Visit note: planetary robotics laboratory, new test rover

The laboratory tests navigation software in an indoor yard of dry sand and loose stones. It wants a four-wheeled planetary rover prototype with a flat deck and a camera arm. It is a single order, and we expect to build one a year at most.

What they need:
- It must fit the goods lift: 1,200 × 1,100 × 850 mm (length, width, height) with the arm folded. The lifting table takes 75 kg, payload not included.
- It drives at 5 m/min or more, climbs 15° of sand and stands there with the power off.
- All four wheels must still carry load with one of them on a 150 mm stone. Ground clearance is 120 mm.
- It turns on a 1.2 m radius, measured to its middle.
- No rubber or air-filled tyres, because the tracks must look like those of a flight vehicle.
- The deck is at least 750 × 600 mm and takes 100 N anywhere. It also carries five of their 25 mm tracking balls on M4 studs.
- The arm carries their video camera, a 36 mm cube with a C-mount lens 66 mm across, plus 0.5 kg at the lens. It reaches 600 mm from its shoulder, and the camera can look round and down.
- The supply is 24 V and 200 W for 2.5 hours. Students change the batteries without tools.
- An emergency stop, on the rover and by radio, cuts every drive. The computer and camera stay on.
- Fine sand gets everywhere, so moving joints must keep it out.

We are a precision machine shop that builds laboratory robots. One rover can't pay for moulds or press tools, and two fitters have to assemble and service it with hand tools.

The designer's answer:

**What the yard asks of each wheel**

I design for 66 kg of rover and 10 kg on the deck, so 746 N in all and 186 N on an average wheel. On 15° of sand the slope takes 193 N. Rolling resistance, taken as a fifth of the load, takes another 144 N. At 182.5 mm over the cleats that is 61.5 N m, or 15 N m a wheel. A wheel climbing a stone's edge may have to lift its own load: 186 N × 0.175 m = 33 N m.

The worst knock comes when one wheel carries half the rover, 370 N. With a shock factor of 2.4 that is 0.9 kN.

**Keeping four wheels on uneven ground**

With two rigid axles, one wheel on a 150 mm stone leaves another in the air. If only one axle pivots, the body follows the other and can tilt by the full asin(150/700) = 12.4°. Side rockers would share the tilt, but their beams would run beside the body, where I want the battery packs.

I let both axles roll under the body and tie them with a differential bar, which holds the body at the mean of the two. The tilt halves to 6.2°. Each axle rolls 9.2° before it meets a polyurethane buffer, which is enough for a stone of 700 × sin 18.4° = 221 mm.

The bar also keeps the body upright. With 100 N on the deck's edge, 335 mm out, each link carries 33.5 N m / (2 × 99 mm) = 169 N. A bar of 12 mm aluminium, 44 mm wide at the root and 20 mm at the ends, bends about 0.5 mm under that.

**Steering through the middle of the wheel**

Skid steering would need no steering joints. With a friction of 0.7, though, each wheel needs about 129 N, or 23 N m, just to scrub round, and it ploughs up the sand. So all four wheels steer.

A steering axis beside the wheel would stand about 90 mm from its middle plane. The peak drive force of 194 N would then twist it with 17 N m. I put the kingpins inside the wheel, in its middle plane, where that lever vanishes. Turning a standing wheel on hard floor then takes about 5 N m.

A bought 300 N actuator beside the leg pushes a 50 mm arm. At the worse lock the lever is 41 mm, which gives 12 N m. Its screw locks itself, so it needs no brake. Plain eyes would let the wheel's sand grind on their pins, so I bore both eyes for a lined bush, 6 mm long, with a greased O-ring at either end. At 28° of lock the turning radius is 345/tan 28° + 350 = 1.0 m. Only a few millimetres then remain between wheel and actuator, so the rover can't make a rolling turn on the spot, which needs 45°.

**A metal wheel that gives**

A rigid drum is simpler, but it passes every stone straight into gear and bearings. I hang 16 titanium tread plates on 32 bows of 0.5 mm spring strip. Two hoops of 1.5 × 16 mm link the plates. A hoop is (1.5/0.5)³ × 16/30 = 14 times as stiff in bending as a bow, so it spreads one plate's load over many bows. I estimate 6 mm of sag. After 13 mm a plate lands on a stop disc.

**The drive inside the hub**

The motor lies inside the hollow knuckle, between the kingpins. It gives 65 mN m; through 800:1 at half efficiency that is 26 N m, and I rate it at 20, with a peak of 34. At 4,400 rpm the wheel turns at 5.5 rpm, which is 0.1 m/s. The last stage is a flat strain wave gear, 160:1 in 12.5 mm of length; a planetary gear of that ratio would need several stages and push the motor further inboard.

Six class 10.9 M3 screws hold the fixed spline: 6 × 3 kN × 0.1 × 30 mm = 54 N m by friction. The wheel bearings sit 32 mm outboard of the load, so a 0.9 kN knock puts 29 N m on the pair.

**Legs, body and deck**

Each leg is an 80 × 4 mm aluminium tube sloping 11° up to the axle box. The knock bends it with 252 N m, about 19 MPa at its bored ends before the screw holes are counted. They can triple that to 57 MPa, against a yield of about 240 for 6061-T6. The body is a 4 mm floor with 2 mm sheet walls, eight posts and four cross beams. The deck is its lid: 8 mm plate, pocketed to a 3 mm skin between ribs. Its edge stands 172 mm out from the wall, and one 24 mm rib alone would carry 100 N there at 67 MPa, of the same 240.

**An arm that reaches past the deck**

A pan-and-tilt mast is lighter but can't reach 600 mm. I use base, shoulder and elbow joints, and a wrist that pans and tilts. Links of 330 and 245 mm and a bent tube put the pan axis about 660 mm from the shoulder.

Stretched out, the shoulder needs about 12 N m by estimated masses, against 14 N m rated. The elbow needs 5 against 8.9. On a 15° slope the base needs 12 × sin 15° = 3 N m against 8.9. These three joints have brakes and preloaded crossed-roller bearings. The links are milled, with cells closed by bonded covers, since open channels twist easily.

**Energy, stop and wiring**

Batteries inside the body would mean lifting the deck. Two latched side packs in series give 25.6 V × 24 Ah = 614 Wh. The rover needs 200 W × 2.5 h = 500 Wh; batteries of 20 Ah hold 512, which leaves nothing for losses or ageing. Those of 24 Ah come in the same case and weigh about 0.4 kg more each. A stop button and the radio's contact lie in series with the coils of two relays that feed the drives. Computer and camera hang on a separate rail.

Wheel leads run inside the legs and leave each axle box along its roll axis, so rolling only twists them. The arm's cable runs outside in open loops, with slip rings at the wrist.

**Making one**

Nothing we make needs a mould or a press tool. Round pieces are turned, links and boxes milled from plate or block, and panels laser-cut and folded. Motors, gears, bearings, seals, latches, batteries and the computer are bought. The three circuit boards are made to our own layout.

Legs, axles and arm are built on the bench. The axles go under the floor, then come the differential, electrics and walls, the packs, the deck and the arm, and the wheels last. For service, six screws free a wheel without opening its gear, and eight free the deck once its cable is unplugged.

**Check against the note**

- Size: met, about 1,070 × 970 × 725 mm at the worst steering angles with the arm folded, against 1,200 × 1,100 × 850.
- Mass: met on paper. The budget is 60 kg, but the pieces add up to about 66, against the lifting table's 75.
- Speed: met, 6 m/min.
- Slope: torque met, 15 of 20 N m; grip in sand to be tested. Holding takes 11 mN m at each motor's brake, to be tested.
- Stone: met, 221 mm.
- Clearance: met, about 140 mm under the legs beside the wheels.
- Turning: met, 1.0 m.
- Tyres: met, all metal.
- Deck: met, 876 × 670 mm, with five M4 threads for the balls. Its sag under 100 N is to be tested.
- Arm: load and reach met by calculation, with only about 2 N m in hand at the shoulder. Looking round and down is met, with 275° of pan, 270° at the base and 180° of tilt. The wrist has no brakes, so whether it holds 0.5 kg unpowered is to be tested; if it sinks, it needs servos with brakes.
- Supply: met by calculation. If leads, fuses and relays take 4 %, new cells give 614 Wh × 0.96 / 200 W = 2.9 hours, and cells aged to 85 % of their capacity still give 2.5. Both batteries are replaced once a full charge no longer lasts that long. The run time is to be tested.
- Battery change: met, four latches and a plug on each pack, all worked by hand.
- Hand tools: not shown. The hubs are warmed onto their bearings, and the floor's standoffs, the other ball bearings and the steering bushes are pressed in. Without a workshop press, the fitters need a hot-air gun for the hubs and draw bolts for the rest; this is to be tried.
- Stop: met in the circuit, to be tested before first drive.
- Sand: to be tested. Seals, boots and grommets protect the wheels, axles, steering pins and arm as far as the elbow; their life is to be tested. The actuators' rods and the wrist's servos and slip rings have no seals in the model yet. The rods need wipers and the wrist needs shaft seals before release, and these are to be tested too.

Weak spots: I estimate that the bows work at nine-tenths of their yield when the stop touches. Their stress and fatigue life must be worked out before release; if either falls short, a larger stop disc has to end the travel sooner. The front wheels carry the arm as well, so on a stone's edge they may need slightly more than the 34 N m peak. That stays open until the front axle's load is weighed; the motors' 1.84 A limit must then be raised to suit, if the gear's peak rating allows it. The 10 × 22 mm kingpin bearings are small for hard knocks. Bearings of 26 mm would leave the fork's 28 mm ears a wall of 1 mm, and thicker ears would meet the hub's seal ring, which is 1.5 mm away. Before release fork, knuckle and hub have to be laid out afresh round larger bearings, which the model doesn't have yet.

design.py (build123d, millimetres) builds the pieces and their assembly, and ends with product, the parts list, where each made piece names the folder of its shop programs. Its other words: bodies: what moves as one, the first standing still; joins: how the copies of a body hold; joints: a tree, each at 0 in the pose drawn; flexible: thin and springy; stops: copies that meet at the end of a range; loops: pins that close a linkage; couples: gears, screws, belts and cables; rolls: how it runs on the floor; order: each copy with the way it comes from, and how far; show: about six seconds of the product at work; set: formed after fitting; along: threaded on before the wire is fixed; wobbles: wheels off centre; bends: pressed aside as the other moves; carries: the load of its use; yearly: how many are made in a year; spec: the ratings, loads, sizes and flows of such a product; drives: what moves each axis; tools: tool points with their payload; harnesses: wires and cables with their ends, holds and runs, cut to length. Part 1 of 5:

FILE: design.py
"""Four-wheeled planetary rover prototype: two rolling axles tied by a differential bar, four steered
spring wheels with hub drives, a box body under a flat deck, and a five-axis camera arm.
+X is ahead, -Y is the right side."""

from collections import defaultdict, namedtuple
from contextlib import contextmanager
from math import acos, atan2, cos, degrees, hypot, radians, sin, tan

from build123d import *


def ring(radius, count, start=0):
    """A screw circle."""
    return [Rot(Z=start + 360 * k / count) * Pos(radius, 0) for k in range(count)]


def grid(xs, ys):
    return [Pos(x, y) for x in xs for y in ys]


def both(size):
    return (-size, size)


def over(z, spots):
    """The spots on a face that looks up."""
    return [Pos(Z=z) * spot for spot in spots]


def under(z, spots):
    """The spots on a face that looks down."""
    return [Pos(Z=z) * spot * Rot(X=180) for spot in spots]


def raised(spots, by):
    """The spots, each moved out along its own axis."""
    return [spot * Pos(Z=by) for spot in spots]


def behind(spots, by):
    """The spots as seen from the back of a wall that thick."""
    return [spot * Pos(Z=-by) * Rot(X=180) for spot in spots]


MIDDLE = [Pos()]
TO_X, FROM_X, TO_Y, FROM_Y = Rot(Y=90), Rot(Y=-90), Rot(X=-90), Rot(X=90)
UP = (Align.CENTER, Align.CENTER, Align.MIN)
DOWN = (Align.CENTER, Align.CENTER, Align.MAX)

# ---------------------------------------------------------------- standards and fits
PITCH = {2: 0.4, 2.5: 0.45, 3: 0.5, 4: 0.7, 5: 0.8, 6: 1, 8: 1.25, 10: 1.5}  # ISO 261 coarse
TAP_DRILL = {2: 1.6, 2.5: 2.05, 3: 2.5, 4: 3.3, 5: 4.2, 6: 5, 8: 6.8, 10: 8.5}
CLEARANCE = {2: 2.4, 2.5: 2.9, 3: 3.4, 4: 4.5, 5: 5.5, 6: 6.6, 8: 9}  # ISO 273 medium
SUNK_HEAD = 2.24  # ISO 10642, in diameters
RIVET_D, RIVET_HOLE = 3, 3.1
LEAD = 0.5  # lead-in of seats and spigots
PLAY = 0.04  # comes off a spigot that slides home
CLOSE_PLAY = 0.02  # comes off a spigot that centres a gear or an axis
PRESS = 0.02  # comes off a seat that grips its ring
NIP = 0.3  # a cover that clamps a bearing stays this far off its housing
LARGE_WASHERS = {3: (3.2, 9, 0.8), 4: (4.3, 12, 1)}  # ISO 7093

Bearing = namedtuple("Bearing", "bore outside width race grams")
BEARINGS = {  # sealed ball bearings to ISO 15 and three crossed-roller rings
    "6812": Bearing(60, 78, 10, 65.5, 104),
    "6900": Bearing(10, 22, 6, 13.8, 10),
    "6005": Bearing(25, 47, 12, 32, 80),
    "6804": Bearing(20, 32, 7, 23.8, 18),
    "6801": Bearing(12, 21, 5, 14.9, 6),
    "RAU5005": Bearing(50, 61, 5, 55, 32),
    "RAU4005": Bearing(40, 51, 5, 45, 27),
    "RB2008": Bearing(20, 36, 8, 27, 40),
}
WHEEL_BEARING, KING_BEARING, ROLL_BEARING, BAR_BEARING, BASE_BEARING, TILT_BEARING = (
    BEARINGS[number] for number in ("6812", "6900", "6005", "6804", "RB2008", "6801"))

# ---------------------------------------------------------------- wheel: Z points outward from its middle plane, Y up
WHEEL_R, BOWS = 175, 16
PLATE_L, PLATE_W, PLATE_T = 67, 80, 2
CLEAT_H, CLEAT_BEND = 7.5, 4
PLATE_HOLE_D, PLATE_HOLE_Z = 15, 13  # the driver reaches the bows' screws through these
BOW_W, BOW_Z = 30, 40  # BOW_Z: where the half circle begins
# Two stiff hoops link the plates and spread the load over all the thin bows: a front wheel's 172 N drop it 6 mm.
BOW_T, BAND_T = 0.5, 1.5
BOW_TAIL = 8  # strip beyond each hole
BAND_W, BAND_Z, BAND_BEND, BAND_GAP = 16, 30, 95, 0.2
TREAD_RIVET_X = 9  # a pair of rivets in each hoop keeps a plate from tipping on its cleat
TREAD_RIVET_D, TREAD_RIVET_HOLE, TREAD_RIVET_HEAD = 2.5, 2.6, 3.8
DRUM_R, DRUM_BORE_R, DRUM_Z = 104, 99, 38
TOOTH_R, TOOTH_Z, TOOTH_T, NOTCH_W, NOTCH_R = 111, 31, 3, 35, 2.2  # the teeth keep the bows square
DISC_R, DISC_Z, DISC_T = 75, 56, 3
DRUM_LIP, PILOT_R = 6, 64
WHEEL_SCREW_R, OUTPUT_TURN = 57, 10
DISC_SCREWS, WHEEL_SCREWS, OUTPUT_SCREWS = ring(70, 12, 15), ring(WHEEL_SCREW_R, 6, 45), ring(30, 8, OUTPUT_TURN)
CAP_R, CAP_Z, CAP_RECESS_R, CAP_RECESS_Z, CAP_BOSS_R, CAP_BOSS_Z = 50, 66, 38, 63, 22, 68
BOW_R = (WHEEL_R - PLATE_T - DRUM_R) / 2
BAND_R = WHEEL_R - PLATE_T - BOW_T
AXLE_Z = WHEEL_R + CLEAT_H
BOW_TRAVEL = 13  # a plate lands on the stop disc at 2.4 times the wheel's load, before bows or hoops yield
STOP_T, STOP_RIM, STOP_SPOKE, STOP_Z = 3, 10, 12, 0.5
STOP_FLANGE_R, STOP_FLANGE_T, STOP_SCREWS = 114, 4, ring(109, BOWS // 2)

# Hub drive
BARREL_R, SEAL_Z, SEAL_D, SEAL_W, SEAL_GRIP = 48, 15.5, 70, 5, 0.2
SEAT_Z, SEAL_PILOT, HUB_SHRINK = 22, 2, 0.03  # the hub is warmed onto its bearings
SPINDLE_Z = SEAT_Z + 2 * WHEEL_BEARING.width
KNUCKLE_R, KNUCKLE_BACK, KNUCKLE_BORE, COLLAR_Z = 33, -14, 44, 15
KNUCKLE_FLAT, KNUCKLE_SIDE, KNUCKLE_THROAT = 31, 29, 41
WHEEL_MOTOR_Z, WHEEL_MOTOR_PILOT, WHEEL_SHAFT_D, WHEEL_COLLAR_D = 39, 22, 9, 12
SHAFT_SHOULDER, SHAFT_END, GENERATOR_END = 4, 15, 15.5  # from the face of a wheel's or an arm's motor
FLAT_GEAR_D, FLAT_GEAR_BORE, FLAT_GEAR_W, FLAT_GEAR_Z = 70, 51, 6, 47  # flat strain wave set, size 20
FLAT_GEAR_GAP = 0.5  # between the two splines, and the end float of the flexible band
FLAT_GEAR_L = 2 * FLAT_GEAR_W + FLAT_GEAR_GAP
THRUST_T, THRUST_BORE = 0.5, 42  # a hard washer on each side of the band
GEAR_FLOOR_Z, HUB_FLOOR_Z = FLAT_GEAR_Z - THRUST_T, FLAT_GEAR_Z + FLAT_GEAR_L + THRUST_T
GEAR_RIM, GEAR_RIM_H = 2, 3  # centres the fixed spline
HUB_MOUTH, HUB_FLANGE_T, HUB_FACE_Z = 75, 6, 53  # motor and gear go in through the mouth, which the cap closes
CAP_SPIGOT, CAP_SCREWS = 2.5, ring(WHEEL_SCREW_R, 3, 15)
GEAR_SCREWS, SPINDLE_SCREWS, SEAL_SCREWS = ring(30, 6, 30), ring(26, 6), ring(44, 6, 15)
WHEEL_MOTOR_SCREWS = ring(16, 4, 45)

# ---------------------------------------------------------------- axles: heights count from the wheel centres
WHEELBASE, TRACK, LEG_SLOPE = 690, 700, 11
REAR_STEER, STEER_RANGE = -21, 28
FORK_R, FORK_BORE, FORK_L, FORK_WINDOW = 42, 60, 150, 58
EAR_R, EAR_Y, EAR_FLANK, EAR_FLAT, KING_SEAT_Y = 14, 32, 25, 20, 34
KINGPIN_HEAD_D, KINGPIN_H = 20, 22
KINGPIN_SEAT, KINGPIN_GRIP, KING_SHOULDER_D, KING_SPACER_D = 4, 15, 13.5, 16
LEG_D, LEG_WALL, LEG_SEAT_D, LEG_END, LEG_SPIGOT = 80, 4, 74, 280, 25
FLANGE_W, FLANGE_H, FLANGE_T, FLANGE_PILOT_D, FLANGE_PILOT = 90, 88, 12, 50, 4
FLANGE_SCREWS = grid(both(37), both(35))
FLANGE_FACE, FLANGE_MID = LEG_END + FLANGE_T, LEG_END + FLANGE_T / 2
LEG_SCREWS = [spot * TO_X for spot in ring(LEG_D / 2, 3, 30)]
FORK_SCREW_Z, FLANGE_SCREW_Z = -FORK_L - LEG_SPIGOT / 2, -LEG_END + LEG_SPIGOT / 2
BOX_BOTTOM, BOX_TOP, BOX_ROOF, BOX_POCKET = 11, 100, 10, (62, 80, 11)
LID_SIZE, LID_T, LID_SCREWS = (88, 100), 2, grid(both(38), both(30))
ROLL_H, HANGER_X, HANGER_T, HANGER_W, HANGER_BOTTOM = 63, 52, 10, 90, 31
HANGER_SCREWS = grid([0], both(30))
STUB_D, STUB_FLANGE_D, STUB_FLANGE_T, STUB_SCREWS = 30, 47, 3, ring(19, 4, 45)
STUB_THROAT, STUB_LEADS = 10, grid([0], both(4.5))  # the wheels' leads leave the box along the roll axis
BUFFER_D, BUFFER_H, BUFFER_Y = 40, 20, 66

# Steering: an actuator beside each leg pushes an arm on the knuckle
STEER_ARM, STEER_ARM_T, STEER_FOOT, STEER_SCREW_YS = 50, 14, 8, both(6)
PIN_Y, PIN_D, PIN_L, PIN_SEAT, PIN_THREAD, EYE_T = 45, 8, 10, 6, 11, 9.8  # ISO 7379 shoulder screws 8 x 16, sunk in bored seats
BUSH_D, BUSH_L, EYE_SEAL_D, EYE_SEAL_W = 10, 6, 10.5, 1.5  # a lined bush in each eye, and an O-ring 8 x 1.5 at both its ends
EYE_ENDS = [Pos(0, BUSH_L / 2) * TO_Y, Pos(0, -BUSH_L / 2) * FROM_Y]  # of the bush
ANCHOR_X, ANCHOR_Z = 70, -270
BRACKET_L, BRACKET_FOOT, BRACKET_YS, BRACKET_ZS, BRACKET_SCREW_YS = 33, 8, (26, 83), (-292, -262), both(22)
ACTUATOR_D, ACTUATOR_FROM, ACTUATOR_SEAM, ACTUATOR_TO, ACTUATOR_ROD_D = 34, 58, 128, 145, 8
ACTUATOR_ROD_L, ACTUATOR_NUT_D, ACTUATOR_NUT_L = 164, 14, 12
STEER_MOTOR_D, STEER_MOTOR_FROM, LUG_D, EYE_D = 36, 14, 18, 15
PIN_SPANS = [hypot(ANCHOR_X - STEER_ARM * cos(radians(lock)), STEER_ARM * sin(radians(lock)) - ANCHOR_Z) for lock in both(STEER_RANGE)]

# Differential
LEVER_X, LEVER_D, LINK_H = -16, 16, 160
LEVER_H = 162  # the post's ball stands above the bar's, so that the link lies level at full roll and its rod end stays free both ways
ROD_END_BALL, ROD_END_W, ROD_END_L, LINK_ROD_L = 16, 12, 36, 60  # ISO 12240-4 series K, M8
BAR_Y, BAR_T, BAR_END_W, BAR_ROOT_W, BAR_EYE_D = 105, 12, 20, 44, 60
BAR_ARM, BAR_H = WHEELBASE / 2 + LEVER_X, LINK_H + ROD_END_W / 2
BAR_ENDS, BAR_TOP = grid(both(BAR_ARM), [0]), BAR_H + BAR_T
LINK_SLOPE = degrees(atan2(LEVER_H - LINK_H, BAR_Y))
BAR_HUB_D, BAR_HUB_H, BAR_FLANGE_T, BAR_SCREWS = 40, 149, 8, ring(25, 4, 45)
SPACER_L, SPACER_D = 10, 23.5  # between the inner rings
BAR_BEARING_HS = (BAR_HUB_H, BAR_HUB_H + BAR_BEARING.width + SPACER_L)  # the links push between the two
PIVOT_TOP = BAR_BEARING_HS[1] + BAR_BEARING.width
BAR_FOOT_D, BAR_FOOT_H, BAR_FOOT_SCREWS = 50, 12, ring(19, 4, 45)
PIVOT_WASHER = (6.6, 22, 2)  # ISO 7094 M6
SENSOR_X, SENSOR_SIZE, SENSOR_SCREWS = 120, (30, 20, 28), grid(both(9), [0])

# ---------------------------------------------------------------- body
BODY_L, BODY_W, BODY_BOTTOM, WALL_T, FLOOR_T = 856, 326, 131, 2, 4
DECK_L, DECK_W, DECK_T, DECK_H, DECK_CORNER = 876, 670, 8, 300, 5
DECK_SKIN, DECK_RIB, DECK_RIM, DECK_ARM_PAD = 3, 24, 26, 340  # pockets underneath
FLOOR_H, BODY_TOP = BODY_BOTTOM + FLOOR_T, DECK_H - DECK_T
END_FLANGE = 34
POST_W, POST_D, POST_SCREW, CORNER_POST_X, MID_POST_X = 15, 25, 19, 414, 212
WALL_SCREW_HS, SEAM_SCREW_X, SEAM_SCREW_HS = (142, 210, 278), 401, (177, 262)
BEAM_W, BEAM_H, BEAM_L, BEAM_SCREWS = 15, 20, 260, grid([0], both(118))
BOOT_HOLE, BOOT_L, BOOT_WALL, BOOT_FOLD = 52, 24, 3, 3  # a rubber bellows closes the floor round each lever post
BOOT_BORE = 15  # stretched onto the post
BOOT_LIP, BOOT_FLARE = 2, 2  # the mouth widens upward, as the post leans
GROMMET_HOLE, GROMMET_BORE, GROMMET_LIP, GROMMET_BARB = 20, 3.8, 2.5, 0.4  # the holes pass finished plugs
MARKER_D, MARKER_H, MARKER_INSET = 25, 14, 12
MARKERS = grid(both(DECK_L / 2 - MARKER_INSET), both(DECK_W / 2 - MARKER_INSET)) + MIDDLE

# Side covers: each is a latched battery pack; the wall is at Y = 0
PACK_X, PACK_L, PACK_D, PACK_BOTTOM, PACK_TOP, PACK_T = -15, 250, 85, 65, 284, 1.5
PACK_FLANGE, PACK_STUD_X, PACK_STUD_H = 21, 137, 193
LATCH_HS, LATCH_X, LATCH_RIVETS = (161, 225), 157, grid((0, 11), [0])
KEEPER_T, KEEPER_RIVETS = 1.5, [Pos(PACK_L / 2 - LATCH_X, 0, z) * TO_X for z in (19, 27)]  # at a latch
TRAY_END_H, TRAY_BACK_H, TRAY_RIVET_YS, TRAY_RIVET_H = 92, 240, (-22, -64), 82
BATTERY_SIZE, BATTERY_Y, TERMINALS = (181, 77, 167), -41.5, grid(both(72), [22])
STRAP_W, STRAP_Y, STRAP_FOOT, STRAP_SCREW_X, STRAP_PLAY = 25, -56, 115, 106, 0.5
PAD_T, PAD_SQUEEZED, PAD_X = 4, 2.8, 75  # foam under the strap
STRAP_H = PACK_BOTTOM + PACK_T + BATTERY_SIZE[2] + PAD_SQUEEZED
FUSE_SIZE, FUSE_SCREWS = (36, 16, 24), grid(both(12), [0])
FUSE = Pos(0, STRAP_Y, STRAP_H + PACK_T)
STUD_HEAD, STUD_NECK = (11, 2.7), (7, 2)  # DIN 923 M5 shoulder screws
KEYHOLE_D, KEYHOLE_W, KEYHOLE_LIFT, KEYHOLE_CORNER = 12, 7.8, 7, 3
PACK_GLAND = Pos(-PACK_L / 2, -38, 256) * FROM_X
PACK_SOCKET = Pos(-165, 0, PACK_STUD_H) * FROM_Y
PACK_PLUG_OUT, PACK_PLUG_NOSE = 38, 18

# Black box, on the deck
CASE_AT, CASE_SIZE, CASE_WALL = (271, -174), (106, 178, 75), 4
CASE_SCREWS, CASE_BOSS_W = grid(both(24), both(82)), 12
CASE_LID_T, CASE_LID_SCREWS = 3, grid(both(45), both(83))
CASE_SOCKET = Pos(CASE_SIZE[0] / 2, -38, 34) * TO_X
CASE_TERMINATOR = Pos(-CASE_SIZE[0] / 2, -64, 32) * FROM_X
CASE_GROMMET = Pos(CASE_SIZE[0] / 2, 56, 14) * TO_X
CASE_PLUG_D, CASE_PLUG_L = 26, 58
CONTROLLER_SIZE, CONTROLLER_AT, CONTROLLER_SCREWS = (30, 80, 56), (-30, 18), grid([0], both(30))

# Electrics inside the body
BOARD_T, STANDOFF_L, STANDOFF_D, BOARD_HOLE, BOARD_EDGE = 1.6, 12, 4.2, 3.2, 5
AXLE_BOARD, POWER_BOARD = (100, 150), (120, 150)
AXLE_BOARD_X, POWER_BOARD_X = 205, -70
AXLE_SOCKETS = {"J1": (-38, -35), "J2": (36, -18), "J3": (36, 18), "J4": (34, -48), "J5": (34, 48), "J6": (-38, 45)}
POWER_SOCKETS = {"J1": (-42, -24), "J2": (-42, 24), "J3": (-20, 28), "J4": (-36, -58), "J5": (44, 15), "J6": (44, 55), "J7": (44, -27.5),
                 "J8": (24, -58), "J9": (-14, -58)}
COMPUTER_SIZE, COMPUTER_AT, COMPUTER_SCREWS = (100, 140, 45), (85, -5), grid(both(40), both(60))
IMU_SIZE, IMU_SCREWS = (114, 40, 24), grid(both(50), [0])
RADIO_SIZE, RADIO_SCREWS, AERIAL_HOLE = (60, 80, 28), grid([0], both(30)), 7
PANEL_HOLE = 22.5  # IEC 60947-5-1
GLAND_PLAY, LOCK_WASHER_T, RING_T = 0.3, 0.4, 1  # RING_T: a ring terminal
IMU_SPOT = Pos(315, -BODY_W / 2, 226) * FROM_Y
EARTH_STUD = Pos(230, -BODY_W / 2, 177) * FROM_Y
TIE_MOUNT_W, TIE_MOUNT_H, COMPUTER_TOP = 13, 4, Pos(*COMPUTER_AT, FLOOR_H + COMPUTER_SIZE[2])
TIE_MOUNTS = {  # name: (what it sticks to, where); the cable runs along X
    "panel 1": ("Floor-1", Pos(-235, -108, FLOOR_H)), "panel 2": ("Floor-1", Pos(-165, -108, FLOOR_H)),
    "arm 1": ("Floor-1", Pos(120, -107, FLOOR_H)), "arm 2": ("Floor-1", Pos(195, -107, FLOOR_H)),
    "usb": ("Post-4", Pos(MID_POST_X, POST_D + WALL_T - BODY_W / 2, 250) * TO_Y),
    "bus": ("Computer-1", COMPUTER_TOP),
    "pack 1": ("Left wall-1", Pos(40, BODY_W / 2 - WALL_T, 220) * FROM_Y), "pack 2": ("Left wall-1", Pos(-60, BODY_W / 2 - WALL_T, 220) * FROM_Y),
    "net 1": ("Left wall-1", Pos(-120, BODY_W / 2 - WALL_T, 260) * FROM_Y), "net 2": ("Left wall-1", Pos(-30, BODY_W / 2 - WALL_T, 260) * FROM_Y),
}
FRONT_GLAND = Pos(BODY_L / 2, -107, 181) * TO_X
STOP_SPOT, SWITCH_SPOT, RADIO_SPOT = (Pos(-BODY_L / 2, y, 245) * FROM_X for y in (-85, -25, 70))
RESET_SPOT = Pos(Z=-50) * STOP_SPOT

# ---------------------------------------------------------------- arm: in each joint Z runs from the motor's face to the output
ARM_X, BASE_H = 392, 67
SHOULDER_X, SHOULDER_Y, SHOULDER_H = 378, 100, 40
UPPER_ARM, FOREARM, SHOULDER_ANGLE, ELBOW_ANGLE = 330, 245, 29, 13
LINK_W, LINK_T, LINK_WALL, LINK_DROP, LINK_BLEND, LINK_PANEL = 28, 15, 3, 11, 8, 1.5
Span = namedtuple("Span", "start end cells")  # the hollow length of a link
UPPER_SPAN, FORE_SPAN = Span(44, 290, 4), Span(39, 217, 3)
LINK_SKIN, LINK_RIB, CELL_CORNER = 2, 6, 6.5  # a cover on the far side closes each link to a box
ARM_SCREW = grid([298], [-12])  # plugs a fixing for a sensor
MOTOR_D, MOTOR_L, MOTOR_PILOT, MOTOR_SHAFT_D, MOTOR_COLLAR_D, MOTOR_SCREWS = 34, 50, 12, 6, 8, ring(11, 3)
MOUNT_D, MOUNT_T, MOUNT_PLAY, MOUNT_SCREWS = 49, 2.5, 0.5, ring(22, 3, 60)  # motor and generator go in last, on a mount

# Cup-type strain wave sets of size 11 and 14, with the housings that suit them
Gear = namedtuple("Gear", "d width length cup screws sleeve_screws screw boss boss_bore boss_screws boss_screw "
                          "bearing housing ring can can_screws can_end can_end_t")
GEAR_11 = Gear(40, 5, 24, 28, ring(17.5, 6, 15), ring(17.5, 6, 45), 2.5, 20, 6, ring(6, 6, 30), 3, "RAU4005", 52, 66, 50, ring(29, 6, 30), 60, 6)
GEAR_14 = Gear(50, 6, 28, 36, ring(22, 6, 15), ring(22, 6, 45), 3, 25, 9, ring(8.5, 6), 4, "RAU5005", 60, 76, 62, ring(34.5, 6, 30), 37, 7)
CUP_WALL, CUP_BOSS, CUP_PILOT = 0.5, 3, 2  # a spigot or recess centres each flexspline
CUP_ROOM = 2  # a bore that passes cup or generator is this much wider than the cup
OUTPUT_Z = LINK_T + 1
JOINT_SEAT_Z, JOINT_SEAT_END, JOINT_NECK, JOINT_GAP = 22, 27, 2, 0.3
X_RING, X_GLAND, X_GROOVE_W, X_RING_Z = 1.78, 1.55, 2.2, 18.6  # a greased X-ring, AS568 section, runs on each neck
SLEEVE_FROM, SLEEVE_LIP, CAN_FLANGE = 18.5, 2.5, 5
CAN_Z = OUTPUT_Z + LINK_T

FOOT_D, FOOT_T, FOOT_PILOT_D, FOOT_PILOT, FOOT_SCREWS = 68, 4, 20, 3, ring(29, 4, 45)
COLUMN_D, COLUMN_FROM, COLUMN_GROOVE, COLUMN_SCREWS = 50, 5, (43, 44.5), ring(22.5, 6)
BASE_BEARING_H, BASE_POST_D, BASE_SHOULDER_D, BASE_THREAD_L = 18.5, 29, 23.5, 8
BASE_NUT_D, BASE_NUT_FACE, BASE_NUT_T, BASE_NUT_PITCH = 32, 26, 6, 1  # DIN 981 KM4
BASE_NUT_H = BASE_BEARING_H + BASE_BEARING.width
RETAINER_BORE, RETAINER_T, RETAINER_SCREWS, RETAINER_ACCESS = 31, 3, ring(21, 6), 6
TURRET_FLOOR = 7
TURRET_T, TURRET_ARM_W, TURRET_ARM_L, TURRET_SCREW_YS = 13, 22, 79, (44, 62)
DOWEL_D, DOWEL_L, DOWEL_YS = 4, 16, (34, 73)  # ISO 2338 m6; they carry the shoulder's torque

TUBE_D, TUBE_WALL, TUBE_BEND, TUBE_RISE, TUBE_HEADING = 22, 1.5, 33, 53, 65
PLUG_COLLAR, PLUG_L, PLUG_D = 3, 16, 20  # the tube's ends are reamed 20 H7
PLUG_PILOT_D, PLUG_PILOT, PLUG_SCREWS = 5, 2.5, ring(5, 3)
PAN_REACH, PAN_FLAT, PAN_D, PAN_DROP, PAN_DEPTH = 107, 24, 30, 18, 31
TUBE_RUN = PAN_REACH - PAN_FLAT - PLUG_COLLAR
SERVO_D, SERVO_L, SERVO_PILOT, SERVO_FLANGE_D, SERVO_FLANGE_Z, SERVO_WEB = 26, 60, 16, 14.5, 4, 3
SERVO_SCREWS, SERVO_FLANGE_SCREWS = ring(11, 4, 45), ring(5, 3)
PAN_HUB_D, PAN_HUB_END, PAN_FLANGE_D, PAN_FLANGE_T, PAN_FLANGE_SCREWS = 20, 32, 36, 4, ring(14, 3, 90)
PAN_RING_D, PAN_RING_ZS, PAN_ROTOR_D, PAN_ROTOR_END, PAN_RING_SCREW = 44, (7, 22), 28, 27.5, grid([-18.5], [0])
HEAD_HEADING, TILT_DROP = -40, 42
SHADE_XS, SHADE_YS, SHADE_T, SHADE_CORNER = (-32, 52), (-62, 96), 2, 14
CHEEK_W, CHEEK_BAR_H, MOTOR_CHEEK_SCREW_X, IDLER_CHEEK_SCREW_X = 30, 12, 25, 9
MOTOR_CHEEK_YS, IDLER_CHEEK_YS = (-10, -2), (57, 63)
CRADLE_YS, CRADLE_ARMS, CRADLE_W, CRADLE_BACK = (-1, 56), (4, 6), 28, 5
CAMERA, CAMERA_Y, CAMERA_SCREWS = 36, 25, grid([0], both(10))
LENS_D, LENS_FROM, LENS_TO, C_MOUNT = 66, 22, 54, 25.4  # C mount, 1"-32
RING_CAN_D, RING_CAN_L, RING_CAN_WALL, RING_CAN_FLOOR, RING_CAN_SCREWS = 48, 35, 2, 4, ring(10.5, 3, 60)
RING_CAN_WIRE_Z, WIRE_HOLE = 20, 7

# ---------------------------------------------------------------- where the groups stand
CHASSIS = Pos(Z=AXLE_Z)
ON_DECK = CHASSIS * Pos(Z=DECK_H)
AXLES = {"front": Pos(WHEELBASE / 2, 0), "rear": Rot(Z=180) * Pos(WHEELBASE / 2, 0)}
KINGPINS = {-1: Pos(0, -TRACK / 2) * FROM_Y, 1: Rot(Z=180) * Pos(0, -TRACK / 2) * FROM_Y}  # on an axle
SLOPED = Rot(X=LEG_SLOPE)
PACKS = {"right": Pos(PACK_X, -BODY_W / 2), "left": Pos(PACK_X, BODY_W / 2) * Rot(Z=180)}
POSTS = [Rot(Z=turn) * Pos(x, inset - BODY_W / 2) for turn in (0, 180)
         for reach, inset in ((CORNER_POST_X, 2 * WALL_T), (MID_POST_X, WALL_T)) for x in both(reach)]
POST_ENDS = [post * Pos(0, POST_SCREW) for post in POSTS]
WALL_SCREWS = [Rot(Z=turn) * Pos(x, -BODY_W / 2, h) * FROM_Y for turn in (0, 180)
               for x in both(CORNER_POST_X) + both(MID_POST_X) for h in WALL_SCREW_HS]
SEAM_SCREWS = [Rot(Z=turn) * Pos(x, -BODY_W / 2, h) * FROM_Y for turn in (0, 180) for x in both(SEAM_SCREW_X) for h in SEAM_SCREW_HS]
HANGERS = [Rot(Z=turn) * Pos(HANGER_X, 0) for turn in (0, 180)]  # on an axle
BEAMS = [axle * hanger for axle in AXLES.values() for hanger in HANGERS]
BUFFERS = [axle * Pos(0, y) for axle in AXLES.values() for y in both(BUFFER_Y)]
WHEEL_GROMMETS, STEER_GROMMETS = grid([-77], both(15)), grid([-80], both(85))  # on an axle
FLOOR_GROMMETS = [axle * spot for axle in AXLES.values() for spot in WHEEL_GROMMETS + STEER_GROMMETS]
BOARDS = [(Pos(AXLE_BOARD_X, 0), AXLE_BOARD), (Pos(-AXLE_BOARD_X, 0) * Rot(Z=180), AXLE_BOARD), (Pos(POWER_BOARD_X, 0), POWER_BOARD)]
LATCHES = [Pos(side * LATCH_X, 0, h) * FROM_Y * Rot(Z=90 - 90 * side) for side in (-1, 1) for h in LATCH_HS]  # at a pack
PACK_STUDS = [Pos(x, 0, PACK_STUD_H) * FROM_Y for x in both(PACK_STUD_X)]
TRAY_RIVETS = [Pos(x, y, TRAY_RIVET_H) * way for x, way in zip(both(PACK_L / 2), (FROM_X, TO_X)) for y in TRAY_RIVET_YS]
STRAP_SCREWS = grid(both(STRAP_SCREW_X), [STRAP_Y])

BASE = ON_DECK * Pos(ARM_X, 0, BASE_H) * Rot(X=180)
SHOULDER = ON_DECK * Plane((SHOULDER_X, SHOULDER_Y, SHOULDER_H), x_dir=(0, -1, 0), z_dir=(-1, 0, 0)).location
UPPER = SHOULDER * Rot(Z=SHOULDER_ANGLE)
ELBOW_ON_ARM = Pos(UPPER_ARM, 0, OUTPUT_Z)
ELBOW = UPPER * ELBOW_ON_ARM
FORE = ELBOW * Rot(Z=180 - ELBOW_ANGLE)
WRIST_BLOCK = Pos(FOREARM, 0) * Rot(Z=ELBOW_ANGLE - SHOULDER_ANGLE)
KNEE = (WRIST_BLOCK * Pos(-TUBE_D, 0)).position
UPPER_BEAM, FORE_BEAM = Rot(Z=-degrees(atan2(LINK_DROP, UPPER_ARM))), Rot(Z=degrees(atan2(KNEE.Y, KNEE.X)))  # on their links
WRIST_PAD = WRIST_BLOCK * Pos(0, -LINK_W / 2, OUTPUT_Z + LINK_T / 2) * FROM_Y * Rot(Z=180)
TUBE = Pos((FORE * WRIST_PAD).position) * Pos(Z=PLUG_COLLAR) * Rot(Z=TUBE_HEADING)
PAN = TUBE * Pos(PAN_REACH, 0, TUBE_RISE - PAN_DROP) * Rot(X=180)
PAN_PAD = Pos(-PAN_FLAT, 0, -PAN_DROP) * FROM_X * Rot(Z=90)
HEAD = Pos(PAN.position) * Pos(Z=-PAN_HUB_END - SHADE_T - TILT_DROP) * Rot(Z=HEAD_HEADING)
PAN_HUB_ON_HEAD = Pos(Z=PAN_HUB_END + SHADE_T + TILT_DROP) * Rot(X=180)
TILT_ON_HEAD = Pos(0, MOTOR_CHEEK_YS[1] - SERVO_WEB) * TO_Y
RING_CAN_ON_HEAD = Pos(0, IDLER_CHEEK_YS[1]) * TO_Y * Rot(Z=-90)
CAMERA_BACK = Pos(-CAMERA / 2, CAMERA_Y) * FROM_X
PLUG_CROSS = over(PLUG_COLLAR + PLUG_L / 2, [spot * TO_X for spot in ring(TUBE_D / 2, 3, 60)])
PLUGS = [FORE * WRIST_PAD, PAN * PAN_PAD]
TUBE_SCREWS = [plug * screw for plug in PLUGS for screw in PLUG_CROSS]
TURRET_SCREWS, DOWELS = ([ON_DECK * Pos(SHOULDER_X, y, BASE_H - TURRET_T / 2) * FROM_X for y in ys] for ys in (TURRET_SCREW_YS, DOWEL_YS))
TURRET_SCREW_GRIP = 9
TURRET_MOUNT = ON_DECK * Pos(SHOULDER_X + TURRET_ARM_W, 46, BASE_H - TURRET_T / 2) * TO_X


def board_holes(size):
    return grid(both(size[0] / 2 - BOARD_EDGE), (0, *both(size[1] / 2 - BOARD_EDGE)))


STANDOFFS = [place * hole for place, size in BOARDS for hole in board_holes(size)]


# ================================================================ features
def outline(*corners, plane=Plane.XY, soften=fillet):
    """A polygon; a third number rounds or chamfers that corner."""
    with BuildSketch(plane) as sketch:
        with BuildLine():
            Polyline(*[corner[:2] for corner in corners], close=True)
        make_face()
        for x, y, size in (corner for corner in corners if len(corner) == 3):
            soften(sketch.vertices().sort_by_distance((x, y, 0))[0], size)
    return sketch.sketch


def turned(*corners):
    """Revolves a half section (radius, z, chamfer) about Z."""
    revolve(outline(*corners, plane=Plane.XZ, soften=chamfer), Axis.Z)


def rod(d, z0, z1, place=Pos(), mode=Mode.ADD):
    with Locations(place * Pos(Z=z0)):
        Cylinder(d / 2, z1 - z0, align=UP, mode=mode)


def block(xs, ys, zs, mode=Mode.ADD):
    with Locations([tuple(sum(span) / 2 for span in (xs, ys, zs))]):
        Box(*(abs(span[1] - span[0]) for span in (xs, ys, zs)), mode=mode)


def bore(spots, d, depth, lead=0):
    with Locations(*spots):
        Cylinder(d / 2, depth, align=DOWN, mode=Mode.SUBTRACT)
        if lead:
            Cone(d / 2, d / 2 + lead, lead, align=DOWN, mode=Mode.SUBTRACT)


def clear(spots, screw, depth):
    bore(spots, CLEARANCE[screw], depth)


def sunk(spots, screw, depth):
    bore(spots, CLEARANCE[screw], depth, (SUNK_HEAD * screw - CLEARANCE[screw]) / 2)


def tapped(spots, screw, depth):
    """Blind threads, drilled three pitches deeper."""
    bore(spots, screw, depth)
    bore(spots, TAP_DRILL[screw], depth + 3 * PITCH[screw])


def folded(corners, thickness, plane=Plane.XY, radius=None):
    """The section of a bent sheet; the metal lies left of the way through the corners."""
    inner = radius or thickness
    points = [Vector(corner) for corner in corners]
    lefts = [(b - a).normalized().rotate(Axis.Z, 90) * thickness for a, b in zip(points, points[1:])]
    near, far = [corners[0]], [tuple(points[0] + lefts[0])[:2]]
    for point, before, after in zip(points[1:], lefts, lefts[1:]):
        outside = before.cross(after).Z > 0
        near.append((point.X, point.Y, inner + thickness * outside))
        far.append((*tuple(point + before + after)[:2], inner + thickness * (not outside)))
    return outline(*near, corners[-1], tuple(points[-1] + lefts[-1])[:2], *far[::-1], plane=plane)


def seen_from(place, spots):
    """Spots of the product in the coordinates of the piece that stands at place."""
    return [place.inverse() * spot for spot in spots]


# ================================================================ wheel
AROUND = [Rot(Z=360 * k / BOWS) for k in range(BOWS)]
BOW_SCREWS = [turn * Pos(0, DRUM_R, z) * TO_Y for turn in AROUND for z in both(PLATE_HOLE_Z)]


def rivet_pair(radius, z=0):
    return [Pos(x, radius, z) * TO_Y for x in both(TREAD_RIVET_X)]


def make_spring_bow():
    middle = DRUM_R + BOW_R
    with BuildPart() as bow:
        with BuildSketch(Plane.YZ):
            with Locations((middle, BOW_Z)):
                Circle(BOW_R)
                Circle(BOW_R - BOW_T, mode=Mode.SUBTRACT)
                Rectangle(2 * BOW_R, BOW_R, align=(Align.CENTER, Align.MAX), mode=Mode.SUBTRACT)
            for radius, hole in ((DRUM_R, PLATE_HOLE_Z), (BAND_R, BAND_Z)):
                with Locations((radius, BOW_Z)):
                    Rectangle(BOW_T, BOW_Z - hole + BOW_TAIL, align=(Align.MIN, Align.MAX))
        extrude(amount=BOW_W / 2, both=True)
        clear([Pos(0, DRUM_R + BOW_T, PLATE_HOLE_Z) * TO_Y], 3, BOW_T)
        bore(rivet_pair(BAND_R + BOW_T, BAND_Z), TREAD_RIVET_HOLE, BOW_T)
    return bow.part


def make_tread_plate():
    inside = WHEEL_R - PLATE_T
    with BuildPart() as plate:
        extrude(folded([(-PLATE_L / 2, inside), (PLATE_L / 2, inside), (PLATE_L / 2, AXLE_Z)], PLATE_T, radius=CLEAT_BEND), PLATE_W / 2, both=True)
        bore([Pos(0, WHEEL_R, z) * TO_Y for z in both(PLATE_HOLE_Z)], PLATE_HOLE_D, PLATE_T)
        for z in both(BAND_Z):
            bore(rivet_pair(WHEEL_R, z), TREAD_RIVET_HOLE, PLATE_T, (TREAD_RIVET_HEAD - TREAD_RIVET_HOLE) / 2)
    return plate.part


def make_tread_band():
    """A hoop with a flat under each plate. Its butt weld lies between a pair of rivets, where the plate straps it."""
    with BuildPart() as band:
        with BuildSketch() as section:
            RegularPolygon(BAND_R, BOWS, major_radius=False, rotation=180 / BOWS)
            fillet(section.vertices(), BAND_BEND + BAND_T)
            offset(amount=-BAND_T, mode=Mode.SUBTRACT)
            with Locations((BAND_R, 0)):
                Rectangle(4 * BAND_T, BAND_GAP, mode=Mode.SUBTRACT)
        extrude(amount=BAND_W / 2, both=True)
        bore([turn * rivet for turn in AROUND for rivet in rivet_pair(BAND_R)], TREAD_RIVET_HOLE, BAND_T)
    return band.part


def make_wheel_drum():
    with BuildPart() as drum:
        turned((PILOT_R, DISC_Z), (DISC_R, DISC_Z), (TOOTH_R, TOOTH_Z + TOOTH_T), (TOOTH_R, TOOTH_Z), (DRUM_R, TOOTH_Z),
               (DRUM_R, STOP_Z + STOP_FLANGE_T), (STOP_FLANGE_R, STOP_Z + STOP_FLANGE_T), (STOP_FLANGE_R, STOP_Z), (DRUM_R, STOP_Z),
               (DRUM_R, -TOOTH_Z), (TOOTH_R, -TOOTH_Z), (TOOTH_R, -TOOTH_Z - TOOTH_T), (DRUM_R - 1, -DRUM_Z),
               (DRUM_BORE_R, -DRUM_Z, 1), (DRUM_BORE_R, DRUM_Z - 2), (DISC_R + 1, DISC_Z - DRUM_LIP), (PILOT_R, DISC_Z - DRUM_LIP, LEAD))
        with BuildSketch():
            with PolarLocations(DRUM_R + NOTCH_W / 2, BOWS):
                RectangleRounded(NOTCH_W, NOTCH_W, NOTCH_R)
        notches = extrude(amount=DISC_Z - TOOTH_Z, mode=Mode.PRIVATE)
        with Locations((0, 0, TOOTH_Z), (0, 0, -DISC_Z)):
            add(notches, mode=Mode.SUBTRACT)
        bore(raised(BOW_SCREWS, 1), 3, DRUM_R - DRUM_BORE_R + 2)
        bore(over(DISC_Z, DISC_SCREWS), 3, DRUM_LIP)
        bore(under(STOP_Z, STOP_SCREWS), 3, STOP_FLANGE_T)
    return drum.part


def make_stop_disc():
    """The bump stop: a round rim, on which a plate can rock, and spokes that pass the drum's notches and stand between two bows."""
    rim = WHEEL_R - PLATE_T - BOW_TRAVEL
    with BuildPart() as disc:
        with BuildSketch() as plan:
            Circle(rim)
            Circle(rim - STOP_RIM, mode=Mode.SUBTRACT)
            with PolarLocations(rim - STOP_RIM / 2, BOWS):
                Rectangle(rim - DRUM_R, STOP_SPOKE, align=(Align.MAX, Align.CENTER))
            Circle(DRUM_R + 0.25, mode=Mode.SUBTRACT)
            fillet([corner for corner in plan.vertices() if hypot(corner.X, corner.Y) > STOP_FLANGE_R and abs(corner.Y) > 1], STOP_SPOKE / 2)
        extrude(amount=-STOP_T)
        clear(STOP_SCREWS, 3, STOP_T)
    return disc.part


def make_hub_disc():
    with BuildPart() as disc:
        with BuildSketch():
            Circle(DISC_R)
            Circle(CAP_R + 0.25, mode=Mode.SUBTRACT)
        extrude(amount=DISC_T)
        clear(over(DISC_T, DISC_SCREWS), 3, DISC_T)
        clear(over(DISC_T, WHEEL_SCREWS), 4, DISC_T)
    return disc.part


def make_hub():
    """An open barrel: the gear is meshed in view through its mouth."""
    seat, pilot, mouth = (WHEEL_BEARING.outside - HUB_SHRINK) / 2, PILOT_R - PLAY, HUB_MOUTH / 2
    face, flange_z = SEAT_Z + SEAL_PILOT + NIP, HUB_FACE_Z - HUB_FLANGE_T
    with BuildPart() as hub:
        turned((seat, face, LEAD), (BARREL_R, face), (BARREL_R, flange_z), (pilot, flange_z, LEAD), (pilot, HUB_FACE_Z, LEAD),
               (mouth, HUB_FACE_Z, LEAD), (mouth, SPINDLE_Z), (seat, SPINDLE_Z))
        bore(over(HUB_FACE_Z, WHEEL_SCREWS), 4, HUB_FLANGE_T)
        bore(over(HUB_FACE_Z, CAP_SCREWS), 3, HUB_FLANGE_T)
        tapped(under(face, SEAL_SCREWS), 3, 9)
    return hub.part


def make_hub_cap():
    """It centres the output spline on the hub and takes its torque to the wheel's screws; flange sealant closes the joint."""
    spigot, pilot, gear = (HUB_MOUTH - PLAY) / 2, PILOT_R - PLAY, FLAT_GEAR_D / 2
    end, gear_z = HUB_FACE_Z - CAP_SPIGOT, HUB_FLOOR_Z - 5
    with BuildPart() as cap:
        turned((gear + LEAD, end), (spigot, end, 0.3), (spigot, HUB_FACE_Z), (pilot, HUB_FACE_Z), (pilot, DISC_Z, LEAD),
               (CAP_R, DISC_Z), (CAP_R, CAP_Z, 2), (CAP_BOSS_R, CAP_Z), (CAP_BOSS_R, CAP_BOSS_Z, 1.5), (0, CAP_BOSS_Z),
               (0, HUB_FLOOR_Z), (gear, HUB_FLOOR_Z), (gear, gear_z), (gear + LEAD, gear_z - LEAD))
        with BuildSketch(Plane.XY.offset(CAP_RECESS_Z)):
            Circle(CAP_RECESS_R)
            Circle(CAP_BOSS_R, mode=Mode.SUBTRACT)
        extrude(amount=CAP_Z - CAP_RECESS_Z, mode=Mode.SUBTRACT)
        clear(over(CAP_RECESS_Z, OUTPUT_SCREWS), 4, CAP_RECESS_Z - HUB_FLOOR_Z)
        bore(over(CAP_BOSS_Z, MIDDLE), 4, CAP_BOSS_Z - HUB_FLOOR_Z)  # grease plug
        clear(over(DISC_Z, WHEEL_SCREWS), 4, DISC_Z - HUB_FACE_Z)
        sunk(over(DISC_Z, CAP_SCREWS), 3, DISC_Z - HUB_FACE_Z)
    return cap.part


def make_thrust_washer():
    """Hardened strip for the band's edge to run on; it has the holes of both splines, whose screws clamp it."""
    with BuildPart() as washer:
        with BuildSketch():
            Circle(FLAT_GEAR_D / 2 - 0.3)
            Circle(THRUST_BORE / 2, mode=Mode.SUBTRACT)
        extrude(amount=THRUST_T)
        clear(over(THRUST_T, GEAR_SCREWS), 3, THRUST_T)
        clear(over(THRUST_T, seen_from(Rot(Z=OUTPUT_TURN), OUTPUT_SCREWS)), 4, THRUST_T)
    return washer.part


def make_seal_ring():
    """It centres on the bearings' outer rings and clamps them in the hub."""
    seat, top = WHEEL_BEARING.outside / 2, SEAT_Z + SEAL_PILOT
    with BuildPart() as holder:
        turned((seat, SEAL_Z, LEAD), (BARREL_R, SEAL_Z, LEAD), (BARREL_R, top), (seat, top, 0.3), (seat, SEAT_Z), (seat - 2.5, SEAT_Z),
               (seat - 2.5, SEAL_Z + SEAL_W), (seat, SEAL_Z + SEAL_W))
        sunk(under(SEAL_Z, SEAL_SCREWS), 3, top - SEAL_Z)
    return holder.part


KING_SPOTS = [Rot(Z=turn) * Pos(0, KNUCKLE_FLAT) * TO_Y for turn in (0, 180)]
STEER_SCREWS = [Pos(KNUCKLE_SIDE, y) * TO_X for y in STEER_SCREW_YS]


def make_knuckle():
    inside, seat, shoulder = KNUCKLE_BORE / 2, WHEEL_BEARING.bore / 2, WHEEL_BEARING.bore / 2 + 2.5
    with BuildPart() as knuckle:
        turned((KNUCKLE_THROAT / 2, KNUCKLE_BACK, LEAD), (KNUCKLE_R, KNUCKLE_BACK, 5), (KNUCKLE_R, COLLAR_Z), (SEAL_D / 2, COLLAR_Z),
               (SEAL_D / 2, SEAT_Z - 1, LEAD), (shoulder, SEAT_Z - 1), (shoulder, SEAT_Z), (seat, SEAT_Z),
               (seat, SPINDLE_Z - NIP, LEAD), (inside, SPINDLE_Z - NIP, LEAD), (inside, COLLAR_Z), (KNUCKLE_THROAT / 2, COLLAR_Z, LEAD))
        across, along = both(KNUCKLE_R), (KNUCKLE_BACK, COLLAR_Z)
        block(across, (KNUCKLE_FLAT, SEAL_D), along, Mode.SUBTRACT)
        block(across, (-SEAL_D, -KNUCKLE_FLAT), along, Mode.SUBTRACT)
        block((KNUCKLE_SIDE, SEAL_D), across, both(STEER_ARM_T / 2), Mode.SUBTRACT)  # keys the steering arm
        bore(KING_SPOTS, KING_BEARING.bore, KINGPIN_SEAT)
        bore(KING_SPOTS, 5, KNUCKLE_FLAT / 2)
        bore(STEER_SCREWS, 4, KNUCKLE_SIDE / 2)
        tapped(over(SPINDLE_Z - NIP, SPINDLE_SCREWS), 4, 9)
    return knuckle.part


def make_motor_flange():
    """It clamps the bearings' inner rings, and centres motor and fixed spline on the knuckle."""
    spigot, shoulder = (KNUCKLE_BORE - CLOSE_PLAY) / 2, WHEEL_BEARING.bore / 2 + 2.5
    gear, top = FLAT_GEAR_D / 2, GEAR_FLOOR_Z + GEAR_RIM_H
    with BuildPart() as flange:
        turned((WHEEL_MOTOR_PILOT / 2, WHEEL_MOTOR_Z, LEAD), (spigot, WHEEL_MOTOR_Z, 0.3), (spigot, SPINDLE_Z), (shoulder, SPINDLE_Z),
               (shoulder, SPINDLE_Z + 1), (gear + GEAR_RIM, SPINDLE_Z + 1), (gear + GEAR_RIM, top), (gear, top, 0.3), (gear, GEAR_FLOOR_Z),
               (WHEEL_MOTOR_PILOT / 2, GEAR_FLOOR_Z))
        sunk(over(GEAR_FLOOR_Z, SPINDLE_SCREWS), 4, GEAR_FLOOR_Z - SPINDLE_Z)
        sunk(over(GEAR_FLOOR_Z, WHEEL_MOTOR_SCREWS), 3, GEAR_FLOOR_Z - WHEEL_MOTOR_Z)
        bore(over(GEAR_FLOOR_Z, GEAR_SCREWS), 3, GEAR_FLOOR_Z - SPINDLE_Z)
    return flange.part


def make_kingpin():
    """It stands in a bored seat of the knuckle; its screw clamps inner ring and spacer against the knuckle's flat."""
    journal, top = KING_BEARING.bore / 2, KING_SEAT_Y + KING_BEARING.width - KNUCKLE_FLAT
    end, shoulder = NIP - KINGPIN_SEAT, KING_SHOULDER_D / 2
    with BuildPart() as pin:
        turned((0, end), (journal, end, 0.3), (journal, top), (shoulder, top), (shoulder, top + 1), (KINGPIN_HEAD_D / 2, top + 1),
               (KINGPIN_HEAD_D / 2, KINGPIN_H, 1), (0, KINGPIN_H))
        clear(over(KINGPIN_H, MIDDLE), 5, KINGPIN_H - end)
        bore(over(KINGPIN_H, MIDDLE), 10, KINGPIN_H - KINGPIN_GRIP)
    return pin.part


def make_kingpin_spacer():
    """The pair is faced to the measured width between the fork's bearings, which takes up the end play."""
    inside, height = KING_BEARING.bore / 2 + 0.1, KING_SEAT_Y - KNUCKLE_FLAT
    with BuildPart() as spacer:
        turned((inside, 0), (KING_SPACER_D / 2, 0), (KING_SPACER_D / 2, height - 1), (KING_SHOULDER_D / 2, height - 1),
               (KING_SHOULDER_D / 2, height), (inside, height))
    return spacer.part


# ================================================================ steering
def pin_seat(spot):
    """The seat takes a shoulder screw's side load; its thread only keeps it in."""
    bore([spot], PIN_D, PIN_SEAT)
    tapped([spot], 6, PIN_SEAT + PIN_THREAD + 2)

def make_steering_arm():
    foot, half = KNUCKLE_SIDE + STEER_FOOT, STEER_ARM_T / 2
    with BuildPart() as arm:
        extrude(outline((KNUCKLE_SIDE, -12), (foot, -12, 2), (foot, 13, 4.2), (STEER_ARM + half, 19, 5), (STEER_ARM + half, PIN_Y),
                        (STEER_ARM - half, PIN_Y), (STEER_ARM - half, 32, 5), (KNUCKLE_SIDE, 22, 5)), half - PLAY, both=True)
        clear(raised(STEER_SCREWS, STEER_FOOT), 4, STEER_FOOT)
        pin_seat(Pos(STEER_ARM, PIN_Y) * TO_Y)
    return arm.part


BRACKET_SCREWS = [SLOPED * Pos(0, y, -FLANGE_MID) for y in BRACKET_SCREW_YS]


def bracket_screws(side):
    """The lower one passes through the shelf, the upper one through the foot."""
    return [spot * Rot(Y=90 * side) * Pos(Z=FLANGE_W / 2 + grip) for spot, grip in zip(BRACKET_SCREWS, (BRACKET_L, BRACKET_FOOT))]


def actuator_bracket(side):
    """The actuator's thrust passes between its two screws."""
    back, foot, tip = (side * (FLANGE_W / 2 + size) for size in (0, BRACKET_FOOT, BRACKET_L))
    (low, high), (near, far) = BRACKET_YS, BRACKET_ZS
    with BuildPart() as bracket:
        section = outline((back, low), (tip, low, 2), (tip, PIN_Y, 2), (foot, PIN_Y, 5.5), (foot, high, 2), (back, high), plane=Plane.XY.offset(near))
        extrude(section, far - near, dir=(0, 0, 1))
        clear(bracket_screws(side), 4, BRACKET_L)
        pin_seat(Pos(side * ANCHOR_X, PIN_Y, ANCHOR_Z) * TO_Y)
    return bracket.part


def make_right_actuator_bracket():
    return actuator_bracket(-1)


def make_left_actuator_bracket():
    return actuator_bracket(1)


# ================================================================ axle
def make_fork():
    upright = SLOPED.inverse()
    spigot, end = (LEG_SEAT_D - PLAY) / 2, -FORK_L - LEG_SPIGOT
    tip, rise = EAR_R / sin(radians(EAR_FLANK)), (FORK_WINDOW - EAR_FLAT) * tan(radians(LEG_SLOPE))
    spread = (tip + LEG_END) * tan(radians(EAR_FLANK))
    with BuildPart() as fork:
        turned((FORK_BORE / 2, end, LEAD), (spigot, end, 1), (spigot, -FORK_L), (FORK_R, -FORK_L, 1.5), (FORK_R, EAR_R + 8), (FORK_BORE / 2, EAR_R + 8))
        window = outline((EAR_Y, FORK_WINDOW), (-EAR_Y, FORK_WINDOW), (-EAR_Y, -EAR_FLAT, 12), (rise - EAR_Y, -FORK_WINDOW, 12),
                         (EAR_Y, -FORK_WINDOW, 12), plane=Plane(upright * Plane.YZ.location))
        extrude(window, LEG_D, both=True, mode=Mode.SUBTRACT)
        ears = outline((0, tip, EAR_R), (-spread, -LEG_END), (spread, -LEG_END), plane=Plane(upright * Plane.XZ.location))
        extrude(ears, LEG_END, both=True, mode=Mode.INTERSECT)
        outside = raised([upright * spot for spot in KING_SPOTS], KINGPIN_H)
        bore(outside, KING_BEARING.outside - PRESS, KNUCKLE_FLAT + KINGPIN_H - KING_SEAT_Y)
        bore(outside, KING_BEARING.outside - 4, KINGPIN_H)
        bore(over(FORK_SCREW_Z, LEG_SCREWS), 4, LEG_D / 4)
    return fork.part


def make_leg():
    outside, inside, seat = LEG_D / 2, LEG_D / 2 - LEG_WALL, LEG_SEAT_D / 2
    near, far = -FORK_L - LEG_SPIGOT - 1, -LEG_END + LEG_SPIGOT + 1
    with BuildPart() as leg:
        turned((seat, -LEG_END, LEAD), (outside, -LEG_END), (outside, -FORK_L), (seat, -FORK_L, LEAD), (seat, near), (inside, near), (inside, far), (seat, far))
        sunk(over(FORK_SCREW_Z, LEG_SCREWS) + over(FLANGE_SCREW_Z, LEG_SCREWS), 4, LEG_WALL)
    return leg.part


def make_leg_flange():
    spigot, pilot = (LEG_SEAT_D - PLAY) / 2, (FLANGE_PILOT_D - PLAY) / 2
    top, bottom = -LEG_END + LEG_SPIGOT, -FLANGE_FACE - FLANGE_PILOT
    with BuildPart() as flange:
        with BuildSketch(Plane.XY.offset(-FLANGE_FACE)):
            RectangleRounded(FLANGE_W, FLANGE_H, 5)
        extrude(amount=FLANGE_T)
        turned((0, bottom), (pilot, bottom, LEAD), (pilot, -FLANGE_MID), (spigot, -FLANGE_MID), (spigot, top, 1), (0, top))
        bore(over(top, MIDDLE), FORK_BORE, top + FLANGE_MID)
        bore(under(bottom, MIDDLE), FLANGE_PILOT_D - 10, -FLANGE_MID - FLOOR_T - bottom)
        bore(over(-FLANGE_MID, MIDDLE), GROMMET_HOLE, FLOOR_T)
        clear(over(-LEG_END, FLANGE_SCREWS), 5, FLANGE_T)
        bore(over(FLANGE_SCREW_Z, LEG_SCREWS), 4, LEG_D / 4)
        tapped([Pos(x, y, -FLANGE_MID) * way for x, way in zip(both(FLANGE_W / 2), (FROM_X, TO_X)) for y in BRACKET_SCREW_YS], 4, 9)
    return flange.part


ROLL_SEATS = [Rot(Z=turn) * Pos(FLANGE_W / 2, 0, ROLL_H) * TO_X for turn in (0, 180)]


def make_axle_box():
    faces = [kingpin * SLOPED * Pos(Z=-FLANGE_FACE) for kingpin in KINGPINS.values()]
    with BuildPart() as box:
        block(both(FLANGE_W / 2), both(FLANGE_W), (BOX_BOTTOM, BOX_TOP))
        for face in faces:
            split(bisect_by=Plane(face), keep=Keep.BOTTOM)
        with BuildSketch(Plane.XY.offset(BOX_BOTTOM)):
            RectangleRounded(*BOX_POCKET)
        extrude(amount=BOX_TOP - BOX_ROOF - BOX_BOTTOM, mode=Mode.SUBTRACT)
        bore(faces, FLANGE_PILOT_D, FLANGE_PILOT + 1, LEAD)
        bore(faces, GROMMET_HOLE + 4, 30)
        tapped([face * screw for face in faces for screw in FLANGE_SCREWS], 5, 10)
        bore(ROLL_SEATS, ROLL_BEARING.outside - PRESS, ROLL_BEARING.width, LEAD)
        bore(ROLL_SEATS, ROLL_BEARING.outside - 8, FLANGE_W / 2)
        clear([Pos(LEVER_X, 0, BOX_TOP)], 8, BOX_ROOF)
        tapped(under(BOX_BOTTOM, LID_SCREWS), 3, 7)
    return box.part


def make_axle_lid():
    with BuildPart() as lid:
        with BuildSketch():
            RectangleRounded(*LID_SIZE, 4)
        extrude(amount=LID_T)
        clear(over(LID_T, LID_SCREWS), 3, LID_T)
    return lid.part


STUB_SPOT = Pos(HANGER_T / 2, 0, ROLL_H) * TO_X
HOLLOW_STUB = HANGERS[1] * STUB_SPOT


def make_hanger():
    with BuildPart() as hanger:
        block(both(HANGER_T / 2), both(HANGER_W / 2), (HANGER_BOTTOM, BODY_BOTTOM))
        fillet(hanger.edges().filter_by(Axis.X).group_by(Axis.Z)[0], 5)
        bore([STUB_SPOT], STUB_FLANGE_D + 0.5, STUB_FLANGE_T)
        bore(raised([STUB_SPOT], -STUB_FLANGE_T), STUB_D, HANGER_T, LEAD)
        bore([STUB_SPOT * screw for screw in STUB_SCREWS], 3, HANGER_T)
        tapped(over(BODY_BOTTOM, HANGER_SCREWS), 5, 13)
    return hanger.part


def make_pivot_stub():
    shoulder = FLANGE_W / 2 - HANGER_X - HANGER_T / 2
    end, body = shoulder - ROLL_BEARING.width, (STUB_D - PLAY) / 2
    with BuildPart() as stub:
        turned((0, end), (ROLL_BEARING.bore / 2, end, 1), (ROLL_BEARING.bore / 2, shoulder), (body, shoulder, LEAD), (body, -STUB_FLANGE_T),
               (STUB_FLANGE_D / 2, -STUB_FLANGE_T), (STUB_FLANGE_D / 2, 0), (0, 0))
        sunk(STUB_SCREWS, 3, STUB_FLANGE_T)
    return stub.part


def make_hollow_stub():
    """The inner pivot of an axle. It passes the wheel leads' plugs, and their grommet catches behind its throat."""
    with BuildPart() as stub:
        add(make_pivot_stub())
        Hole(GROMMET_HOLE / 2)
        bore(over(-STUB_THROAT, MIDDLE), GROMMET_HOLE + 1, HANGER_X)
    return stub.part


def make_lever_post():
    top = LEVER_H - ROD_END_W / 2 - BOX_TOP
    with BuildPart() as post:
        turned((0, 0), (LEVER_D / 2, 0, LEAD), (LEVER_D / 2, top - 5), (5.5, top), (0, top))
        tapped(over(top, MIDDLE) + under(0, MIDDLE), 8, 15)
    return post.part


def make_differential_bar():
    end, root = BAR_END_W / 2, BAR_ROOT_W / 2
    taper = outline((-BAR_ARM, -end), (0, -root), (BAR_ARM, -end), (BAR_ARM, end), (0, root), (-BAR_ARM, end))
    with BuildPart() as bar:
        with BuildSketch() as plan:
            add(taper)
            Circle(BAR_EYE_D / 2)
            with Locations(*BAR_ENDS):
                Circle(end)
            fillet(plan.vertices().filter_by_position(Axis.X, -BAR_EYE_D, BAR_EYE_D), LINK_BLEND)
        extrude(amount=BAR_T)
        bore(under(0, MIDDLE), BAR_HUB_D, BAR_T, LEAD)
        clear(under(0, BAR_SCREWS), 4, BAR_T)
        bore(under(0, BAR_ENDS), 8.1, BAR_T)
        bore(under(0, grid([SENSOR_X], [0])), 6.1, BAR_T)  # magnet
    return bar.part


def make_bar_hub():
    seat, outside, flange = (BAR_BEARING.outside - PRESS) / 2, (BAR_HUB_D - PLAY) / 2, BAR_H - BAR_FLANGE_T
    low, high = BAR_BEARING_HS[0] + BAR_BEARING.width, BAR_BEARING_HS[1]
    with BuildPart() as hub:
        turned((seat, BAR_HUB_H, LEAD), (outside, BAR_HUB_H, LEAD), (outside, flange), (BAR_EYE_D / 2, flange, LEAD), (BAR_EYE_D / 2, BAR_H),
               (outside, BAR_H), (outside, BAR_TOP, LEAD), (seat, BAR_TOP, LEAD), (seat, high), (seat - 2, high), (seat - 2, low), (seat, low))
        bore(over(BAR_H, BAR_SCREWS), 4, BAR_FLANGE_T)
    return hub.part


def make_bearing_spacer():
    with BuildPart() as spacer:
        rod(SPACER_D, 0, SPACER_L)
        Hole(BAR_BEARING.bore / 2 + 0.1)
    return spacer.part


def make_bar_pivot():
    seat, top = BAR_HUB_H - FLOOR_H, PIVOT_TOP - NIP - FLOOR_H
    journal = BAR_BEARING.bore / 2
    with BuildPart() as pivot:
        turned((0, 0), (BAR_FOOT_D / 2, 0, LEAD), (BAR_FOOT_D / 2, BAR_FOOT_H, 1), (SPACER_D / 2, BAR_FOOT_H), (SPACER_D / 2, seat),
               (journal, seat), (journal, top, LEAD), (0, top))
        tapped(over(top, MIDDLE), 6, 20)
        bore(under(0, BAR_FOOT_SCREWS), 5, BAR_FOOT_H)
    return pivot.part


# ================================================================ body
BEAM_ENDS = [beam * screw for beam in BEAMS for screw in BEAM_SCREWS]
